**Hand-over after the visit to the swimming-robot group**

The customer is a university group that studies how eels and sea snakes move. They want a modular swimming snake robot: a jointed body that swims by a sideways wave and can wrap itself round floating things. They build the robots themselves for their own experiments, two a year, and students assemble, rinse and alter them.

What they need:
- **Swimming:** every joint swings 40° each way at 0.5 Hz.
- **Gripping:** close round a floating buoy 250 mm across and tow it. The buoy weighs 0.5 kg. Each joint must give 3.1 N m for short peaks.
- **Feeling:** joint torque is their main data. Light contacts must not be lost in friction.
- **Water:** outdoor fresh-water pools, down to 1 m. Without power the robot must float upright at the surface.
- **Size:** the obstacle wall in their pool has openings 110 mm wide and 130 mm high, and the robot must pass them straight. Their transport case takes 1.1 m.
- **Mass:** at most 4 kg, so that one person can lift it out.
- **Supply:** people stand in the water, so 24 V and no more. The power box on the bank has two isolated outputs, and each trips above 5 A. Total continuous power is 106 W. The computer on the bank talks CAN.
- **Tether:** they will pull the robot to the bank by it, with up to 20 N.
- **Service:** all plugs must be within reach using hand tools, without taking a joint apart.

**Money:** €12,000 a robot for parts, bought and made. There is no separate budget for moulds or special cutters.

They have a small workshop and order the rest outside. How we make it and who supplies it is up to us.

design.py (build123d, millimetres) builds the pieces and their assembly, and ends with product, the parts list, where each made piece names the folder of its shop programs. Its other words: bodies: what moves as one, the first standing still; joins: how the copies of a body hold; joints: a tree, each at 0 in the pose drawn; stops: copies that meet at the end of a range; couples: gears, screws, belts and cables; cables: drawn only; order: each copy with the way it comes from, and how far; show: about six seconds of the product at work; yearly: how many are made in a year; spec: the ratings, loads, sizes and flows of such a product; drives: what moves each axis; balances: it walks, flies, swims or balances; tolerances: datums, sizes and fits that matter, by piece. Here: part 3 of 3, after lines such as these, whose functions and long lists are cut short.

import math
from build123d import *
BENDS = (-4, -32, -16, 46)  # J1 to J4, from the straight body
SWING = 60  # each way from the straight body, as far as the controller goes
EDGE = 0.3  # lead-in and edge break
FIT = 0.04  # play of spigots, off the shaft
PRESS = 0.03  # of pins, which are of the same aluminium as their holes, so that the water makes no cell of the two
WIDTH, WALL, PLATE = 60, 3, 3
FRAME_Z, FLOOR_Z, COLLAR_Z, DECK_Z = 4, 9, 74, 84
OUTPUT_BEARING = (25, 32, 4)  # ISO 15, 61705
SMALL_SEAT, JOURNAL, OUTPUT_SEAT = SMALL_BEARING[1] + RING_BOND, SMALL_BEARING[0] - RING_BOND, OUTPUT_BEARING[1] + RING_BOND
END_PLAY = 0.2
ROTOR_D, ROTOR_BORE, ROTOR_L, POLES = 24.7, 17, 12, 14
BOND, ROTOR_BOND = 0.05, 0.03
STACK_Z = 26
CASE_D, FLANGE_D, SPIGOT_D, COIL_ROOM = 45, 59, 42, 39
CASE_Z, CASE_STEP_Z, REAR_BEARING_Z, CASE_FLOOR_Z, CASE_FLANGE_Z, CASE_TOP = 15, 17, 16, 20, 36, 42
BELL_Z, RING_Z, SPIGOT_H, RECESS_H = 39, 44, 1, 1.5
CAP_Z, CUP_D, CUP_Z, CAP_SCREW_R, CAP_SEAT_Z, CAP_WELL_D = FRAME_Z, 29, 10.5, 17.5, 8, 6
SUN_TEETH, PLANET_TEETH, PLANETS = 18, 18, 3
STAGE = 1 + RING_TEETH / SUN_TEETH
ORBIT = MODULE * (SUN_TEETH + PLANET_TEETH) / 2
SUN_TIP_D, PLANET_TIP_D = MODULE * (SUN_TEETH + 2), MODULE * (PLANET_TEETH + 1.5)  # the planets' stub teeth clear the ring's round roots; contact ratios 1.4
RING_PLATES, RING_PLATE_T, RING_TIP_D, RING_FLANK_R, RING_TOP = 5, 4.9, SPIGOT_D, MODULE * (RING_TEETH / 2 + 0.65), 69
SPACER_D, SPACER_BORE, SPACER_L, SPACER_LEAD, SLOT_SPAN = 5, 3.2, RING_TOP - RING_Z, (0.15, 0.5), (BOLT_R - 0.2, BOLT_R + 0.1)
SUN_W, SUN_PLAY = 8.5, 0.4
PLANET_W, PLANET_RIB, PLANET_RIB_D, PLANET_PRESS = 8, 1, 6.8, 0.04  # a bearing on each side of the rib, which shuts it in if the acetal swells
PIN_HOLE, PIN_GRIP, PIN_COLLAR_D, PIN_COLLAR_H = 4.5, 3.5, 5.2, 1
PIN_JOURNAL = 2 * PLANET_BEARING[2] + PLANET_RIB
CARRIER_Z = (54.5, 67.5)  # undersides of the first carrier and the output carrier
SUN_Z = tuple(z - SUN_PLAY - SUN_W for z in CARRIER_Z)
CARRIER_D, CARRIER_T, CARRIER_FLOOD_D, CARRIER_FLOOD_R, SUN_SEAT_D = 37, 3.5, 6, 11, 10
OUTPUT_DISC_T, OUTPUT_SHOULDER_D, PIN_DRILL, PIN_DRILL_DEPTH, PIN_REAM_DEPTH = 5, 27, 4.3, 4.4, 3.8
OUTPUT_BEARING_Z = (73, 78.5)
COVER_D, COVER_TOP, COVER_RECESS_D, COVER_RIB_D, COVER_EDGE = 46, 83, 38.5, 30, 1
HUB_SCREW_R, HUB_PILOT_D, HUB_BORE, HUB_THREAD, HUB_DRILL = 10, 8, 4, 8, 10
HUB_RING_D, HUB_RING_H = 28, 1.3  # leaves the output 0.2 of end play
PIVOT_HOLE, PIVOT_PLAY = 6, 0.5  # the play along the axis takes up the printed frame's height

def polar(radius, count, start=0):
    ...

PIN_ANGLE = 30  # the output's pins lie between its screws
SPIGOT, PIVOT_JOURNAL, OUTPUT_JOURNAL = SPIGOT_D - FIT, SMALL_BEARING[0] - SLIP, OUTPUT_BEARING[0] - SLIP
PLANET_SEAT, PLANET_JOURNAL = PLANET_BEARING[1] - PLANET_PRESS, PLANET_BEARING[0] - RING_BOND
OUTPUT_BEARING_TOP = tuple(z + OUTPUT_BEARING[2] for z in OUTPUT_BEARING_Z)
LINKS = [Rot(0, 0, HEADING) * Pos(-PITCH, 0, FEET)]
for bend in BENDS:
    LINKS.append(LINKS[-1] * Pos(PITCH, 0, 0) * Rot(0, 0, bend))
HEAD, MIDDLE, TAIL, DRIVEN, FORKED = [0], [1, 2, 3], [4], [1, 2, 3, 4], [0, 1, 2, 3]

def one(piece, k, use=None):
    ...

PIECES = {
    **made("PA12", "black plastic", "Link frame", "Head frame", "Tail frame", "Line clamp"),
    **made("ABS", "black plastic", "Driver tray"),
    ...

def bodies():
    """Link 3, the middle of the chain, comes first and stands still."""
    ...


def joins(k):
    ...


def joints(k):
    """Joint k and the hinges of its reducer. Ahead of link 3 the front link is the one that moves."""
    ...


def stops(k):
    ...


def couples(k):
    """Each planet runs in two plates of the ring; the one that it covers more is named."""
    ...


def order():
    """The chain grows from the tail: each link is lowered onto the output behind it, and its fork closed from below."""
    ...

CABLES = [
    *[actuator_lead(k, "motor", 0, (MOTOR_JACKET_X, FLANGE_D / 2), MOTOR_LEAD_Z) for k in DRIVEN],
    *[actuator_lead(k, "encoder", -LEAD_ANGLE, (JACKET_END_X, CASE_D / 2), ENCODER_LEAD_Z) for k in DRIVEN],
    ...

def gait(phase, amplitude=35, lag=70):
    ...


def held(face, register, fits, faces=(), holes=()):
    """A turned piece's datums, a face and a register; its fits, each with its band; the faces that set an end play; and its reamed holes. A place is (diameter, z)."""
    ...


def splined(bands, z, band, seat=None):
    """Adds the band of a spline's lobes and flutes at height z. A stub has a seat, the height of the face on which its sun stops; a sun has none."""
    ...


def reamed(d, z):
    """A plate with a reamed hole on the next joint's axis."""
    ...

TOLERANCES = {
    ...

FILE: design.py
    "Motor shaft": splined(held((JOURNAL + 1, CASE_FLOOR_Z), (JOURNAL, REAR_BEARING_Z + 2), [(JOURNAL, REAR_BEARING_Z + 2, "h6"), (JOURNAL, BELL_Z + 2, "h6"), (ROTOR_BORE - ROTOR_BOND, STACK_Z, "h7")],
                                [(JOURNAL + 1, BELL_Z - END_PLAY)]), SUN_Z[0] + SUN_W / 2, 0.01, SUN_Z[0]),
    "Ring gear": held((CASE_D, 0), (RING_TIP_D, 1), [(RING_TIP_D, 1, "H8")], [(CASE_D, RING_PLATE_T)]),
    "Ring spacer": held((SPACER_BORE + 1, 0), (SPACER_D - FIT, SPACER_L / 2), [(SPACER_D - FIT, SPACER_L / 2, "h8")], [(SPACER_BORE + 1, SPACER_L)]),
    "Sun gear": splined(held((SUN_SEAT_D, 0), (SUN_TIP_D, SUN_W / 2), [], [(SUN_SEAT_D, SUN_W)]), SUN_W / 2, 0.02),
    "Planet gear": held((SUN_SEAT_D, 0), (PLANET_SEAT, 2), [(PLANET_SEAT, 2, "JS8"), (PLANET_SEAT, PLANET_W - 2, "JS8")]),
    "Planet pin": held((PIN_COLLAR_D - EDGE, 0), (PIN_HOLE + PRESS, 1), [(PIN_HOLE + PRESS, 1, "h6"), (PLANET_JOURNAL, -PIN_JOURNAL / 2, "h6")], [(PIN_COLLAR_D - EDGE, -PIN_COLLAR_H)]),

    "First carrier": splined(held((SUN_SEAT_D, CARRIER_Z[0]), (CARRIER_D, CARRIER_Z[0] + 1), [], [], [(PIN_HOLE, CARRIER_Z[0] + 1, pin) for pin in polar(ORBIT, PLANETS)]),
                             SUN_Z[1] + SUN_W / 2, 0.01, SUN_Z[1]),
    "Output carrier": held((OUTPUT_SHOULDER_D - 1, OUTPUT_BEARING_Z[0]), (OUTPUT_JOURNAL, OUTPUT_BEARING_Z[1]), [(OUTPUT_JOURNAL, OUTPUT_BEARING_Z[1], "h6"), (HUB_PILOT_D - FIT, DECK_Z + 1, "h7")],
                           [(HUB_PILOT_D + 2, DECK_Z), (SUN_SEAT_D, CARRIER_Z[1])], [(PIN_HOLE, CARRIER_Z[1] + 1, pin) for pin in polar(ORBIT, PLANETS, PIN_ANGLE)]),
    "Output cover": held((CASE_D, RING_TOP), (SPIGOT, RING_TOP - 0.5), [(SPIGOT, RING_TOP - 0.5, "h7"), *[(OUTPUT_SEAT, z + 2, "H7") for z in OUTPUT_BEARING_Z]],
                         [(COVER_RIB_D + 1, OUTPUT_BEARING_TOP[0]), (COVER_RIB_D + 1, OUTPUT_BEARING_Z[1])]),
    "Hub ring": held((HUB_RING_D - 1, 0), (OUTPUT_BEARING[0] + FIT, 0.5), [(OUTPUT_BEARING[0] + FIT, 0.5, "H8")], [(HUB_RING_D - 1, HUB_RING_H)]),
    "Pivot pin": held((PIVOT_HOLE + 2, PLATE), (PIVOT_JOURNAL, CAP_Z + 1), [(PIVOT_JOURNAL, CAP_Z + 1, "h6"), (PIVOT_HOLE + PRESS, PLATE / 2, "h6")]),
    "Lower arm": reamed(PIVOT_HOLE, PLATE),
    "Upper arm": reamed(HUB_PILOT_D, 0),
    "Head deck": reamed(HUB_PILOT_D, 0),
    "together": [["Lower arm", "Link frame"], ["Lower arm", "Head frame"]],  # the spring pins' holes
}
MOTOR_TORQUE, MOTOR_PEAK, EFFICIENCY = 0.1, 0.22, 0.88  # N m at 1.1 A and at the bridge's 2.5 A
RATED, PEAK = (round(torque * STAGE ** 2 * EFFICIENCY, 1) for torque in (MOTOR_TORQUE, MOTOR_PEAK))  # three planets share the peak: 38 N a mesh, 22 MPa at the roots
product = {
    "name": "Swimming snake robot with flooded joints",
    "yearly": 2,
    "pieces": PIECES,
    "bodies": bodies(),
    "joins": [pair for k in range(len(LINKS)) for pair in joins(k)],
    "joints": [joint for k in (2, 1, 3, 4) for joint in joints(k)],
    "stops": [stop for k in DRIVEN for stop in stops(k)],
    "couples": [couple for k in DRIVEN for couple in couples(k)],
    "drives": [{"joint": f"J{k}", "by": [one("Stator core", k), one("Magnet rotor", k)], "rated": RATED, "peak": PEAK, "speed": 360, "brake": False} for k in DRIVEN],
    "cables": CABLES,
    "order": order(),
    "balances": True,  # it swims
    "tolerances": TOLERANCES,
    "show": [*[{"move": gait(phase), "seconds": 0.25, "steady": True} for phase in range(0, 721, 45)],
             {"move": {f"J{k + 1}": 5 - SWING - bend for k, bend in enumerate(BENDS)}, "seconds": 1.2}, {"move": {f"J{k}": 0 for k in DRIVEN}, "seconds": 1}],
    "spec": {"grams": 3000, "volts": 24, "watts": 106, "depth_m": 1, "use": "wet, outdoor", "loads": [{"joint": f"J{k}", "newton_metres": PEAK} for k in DRIVEN]},
}
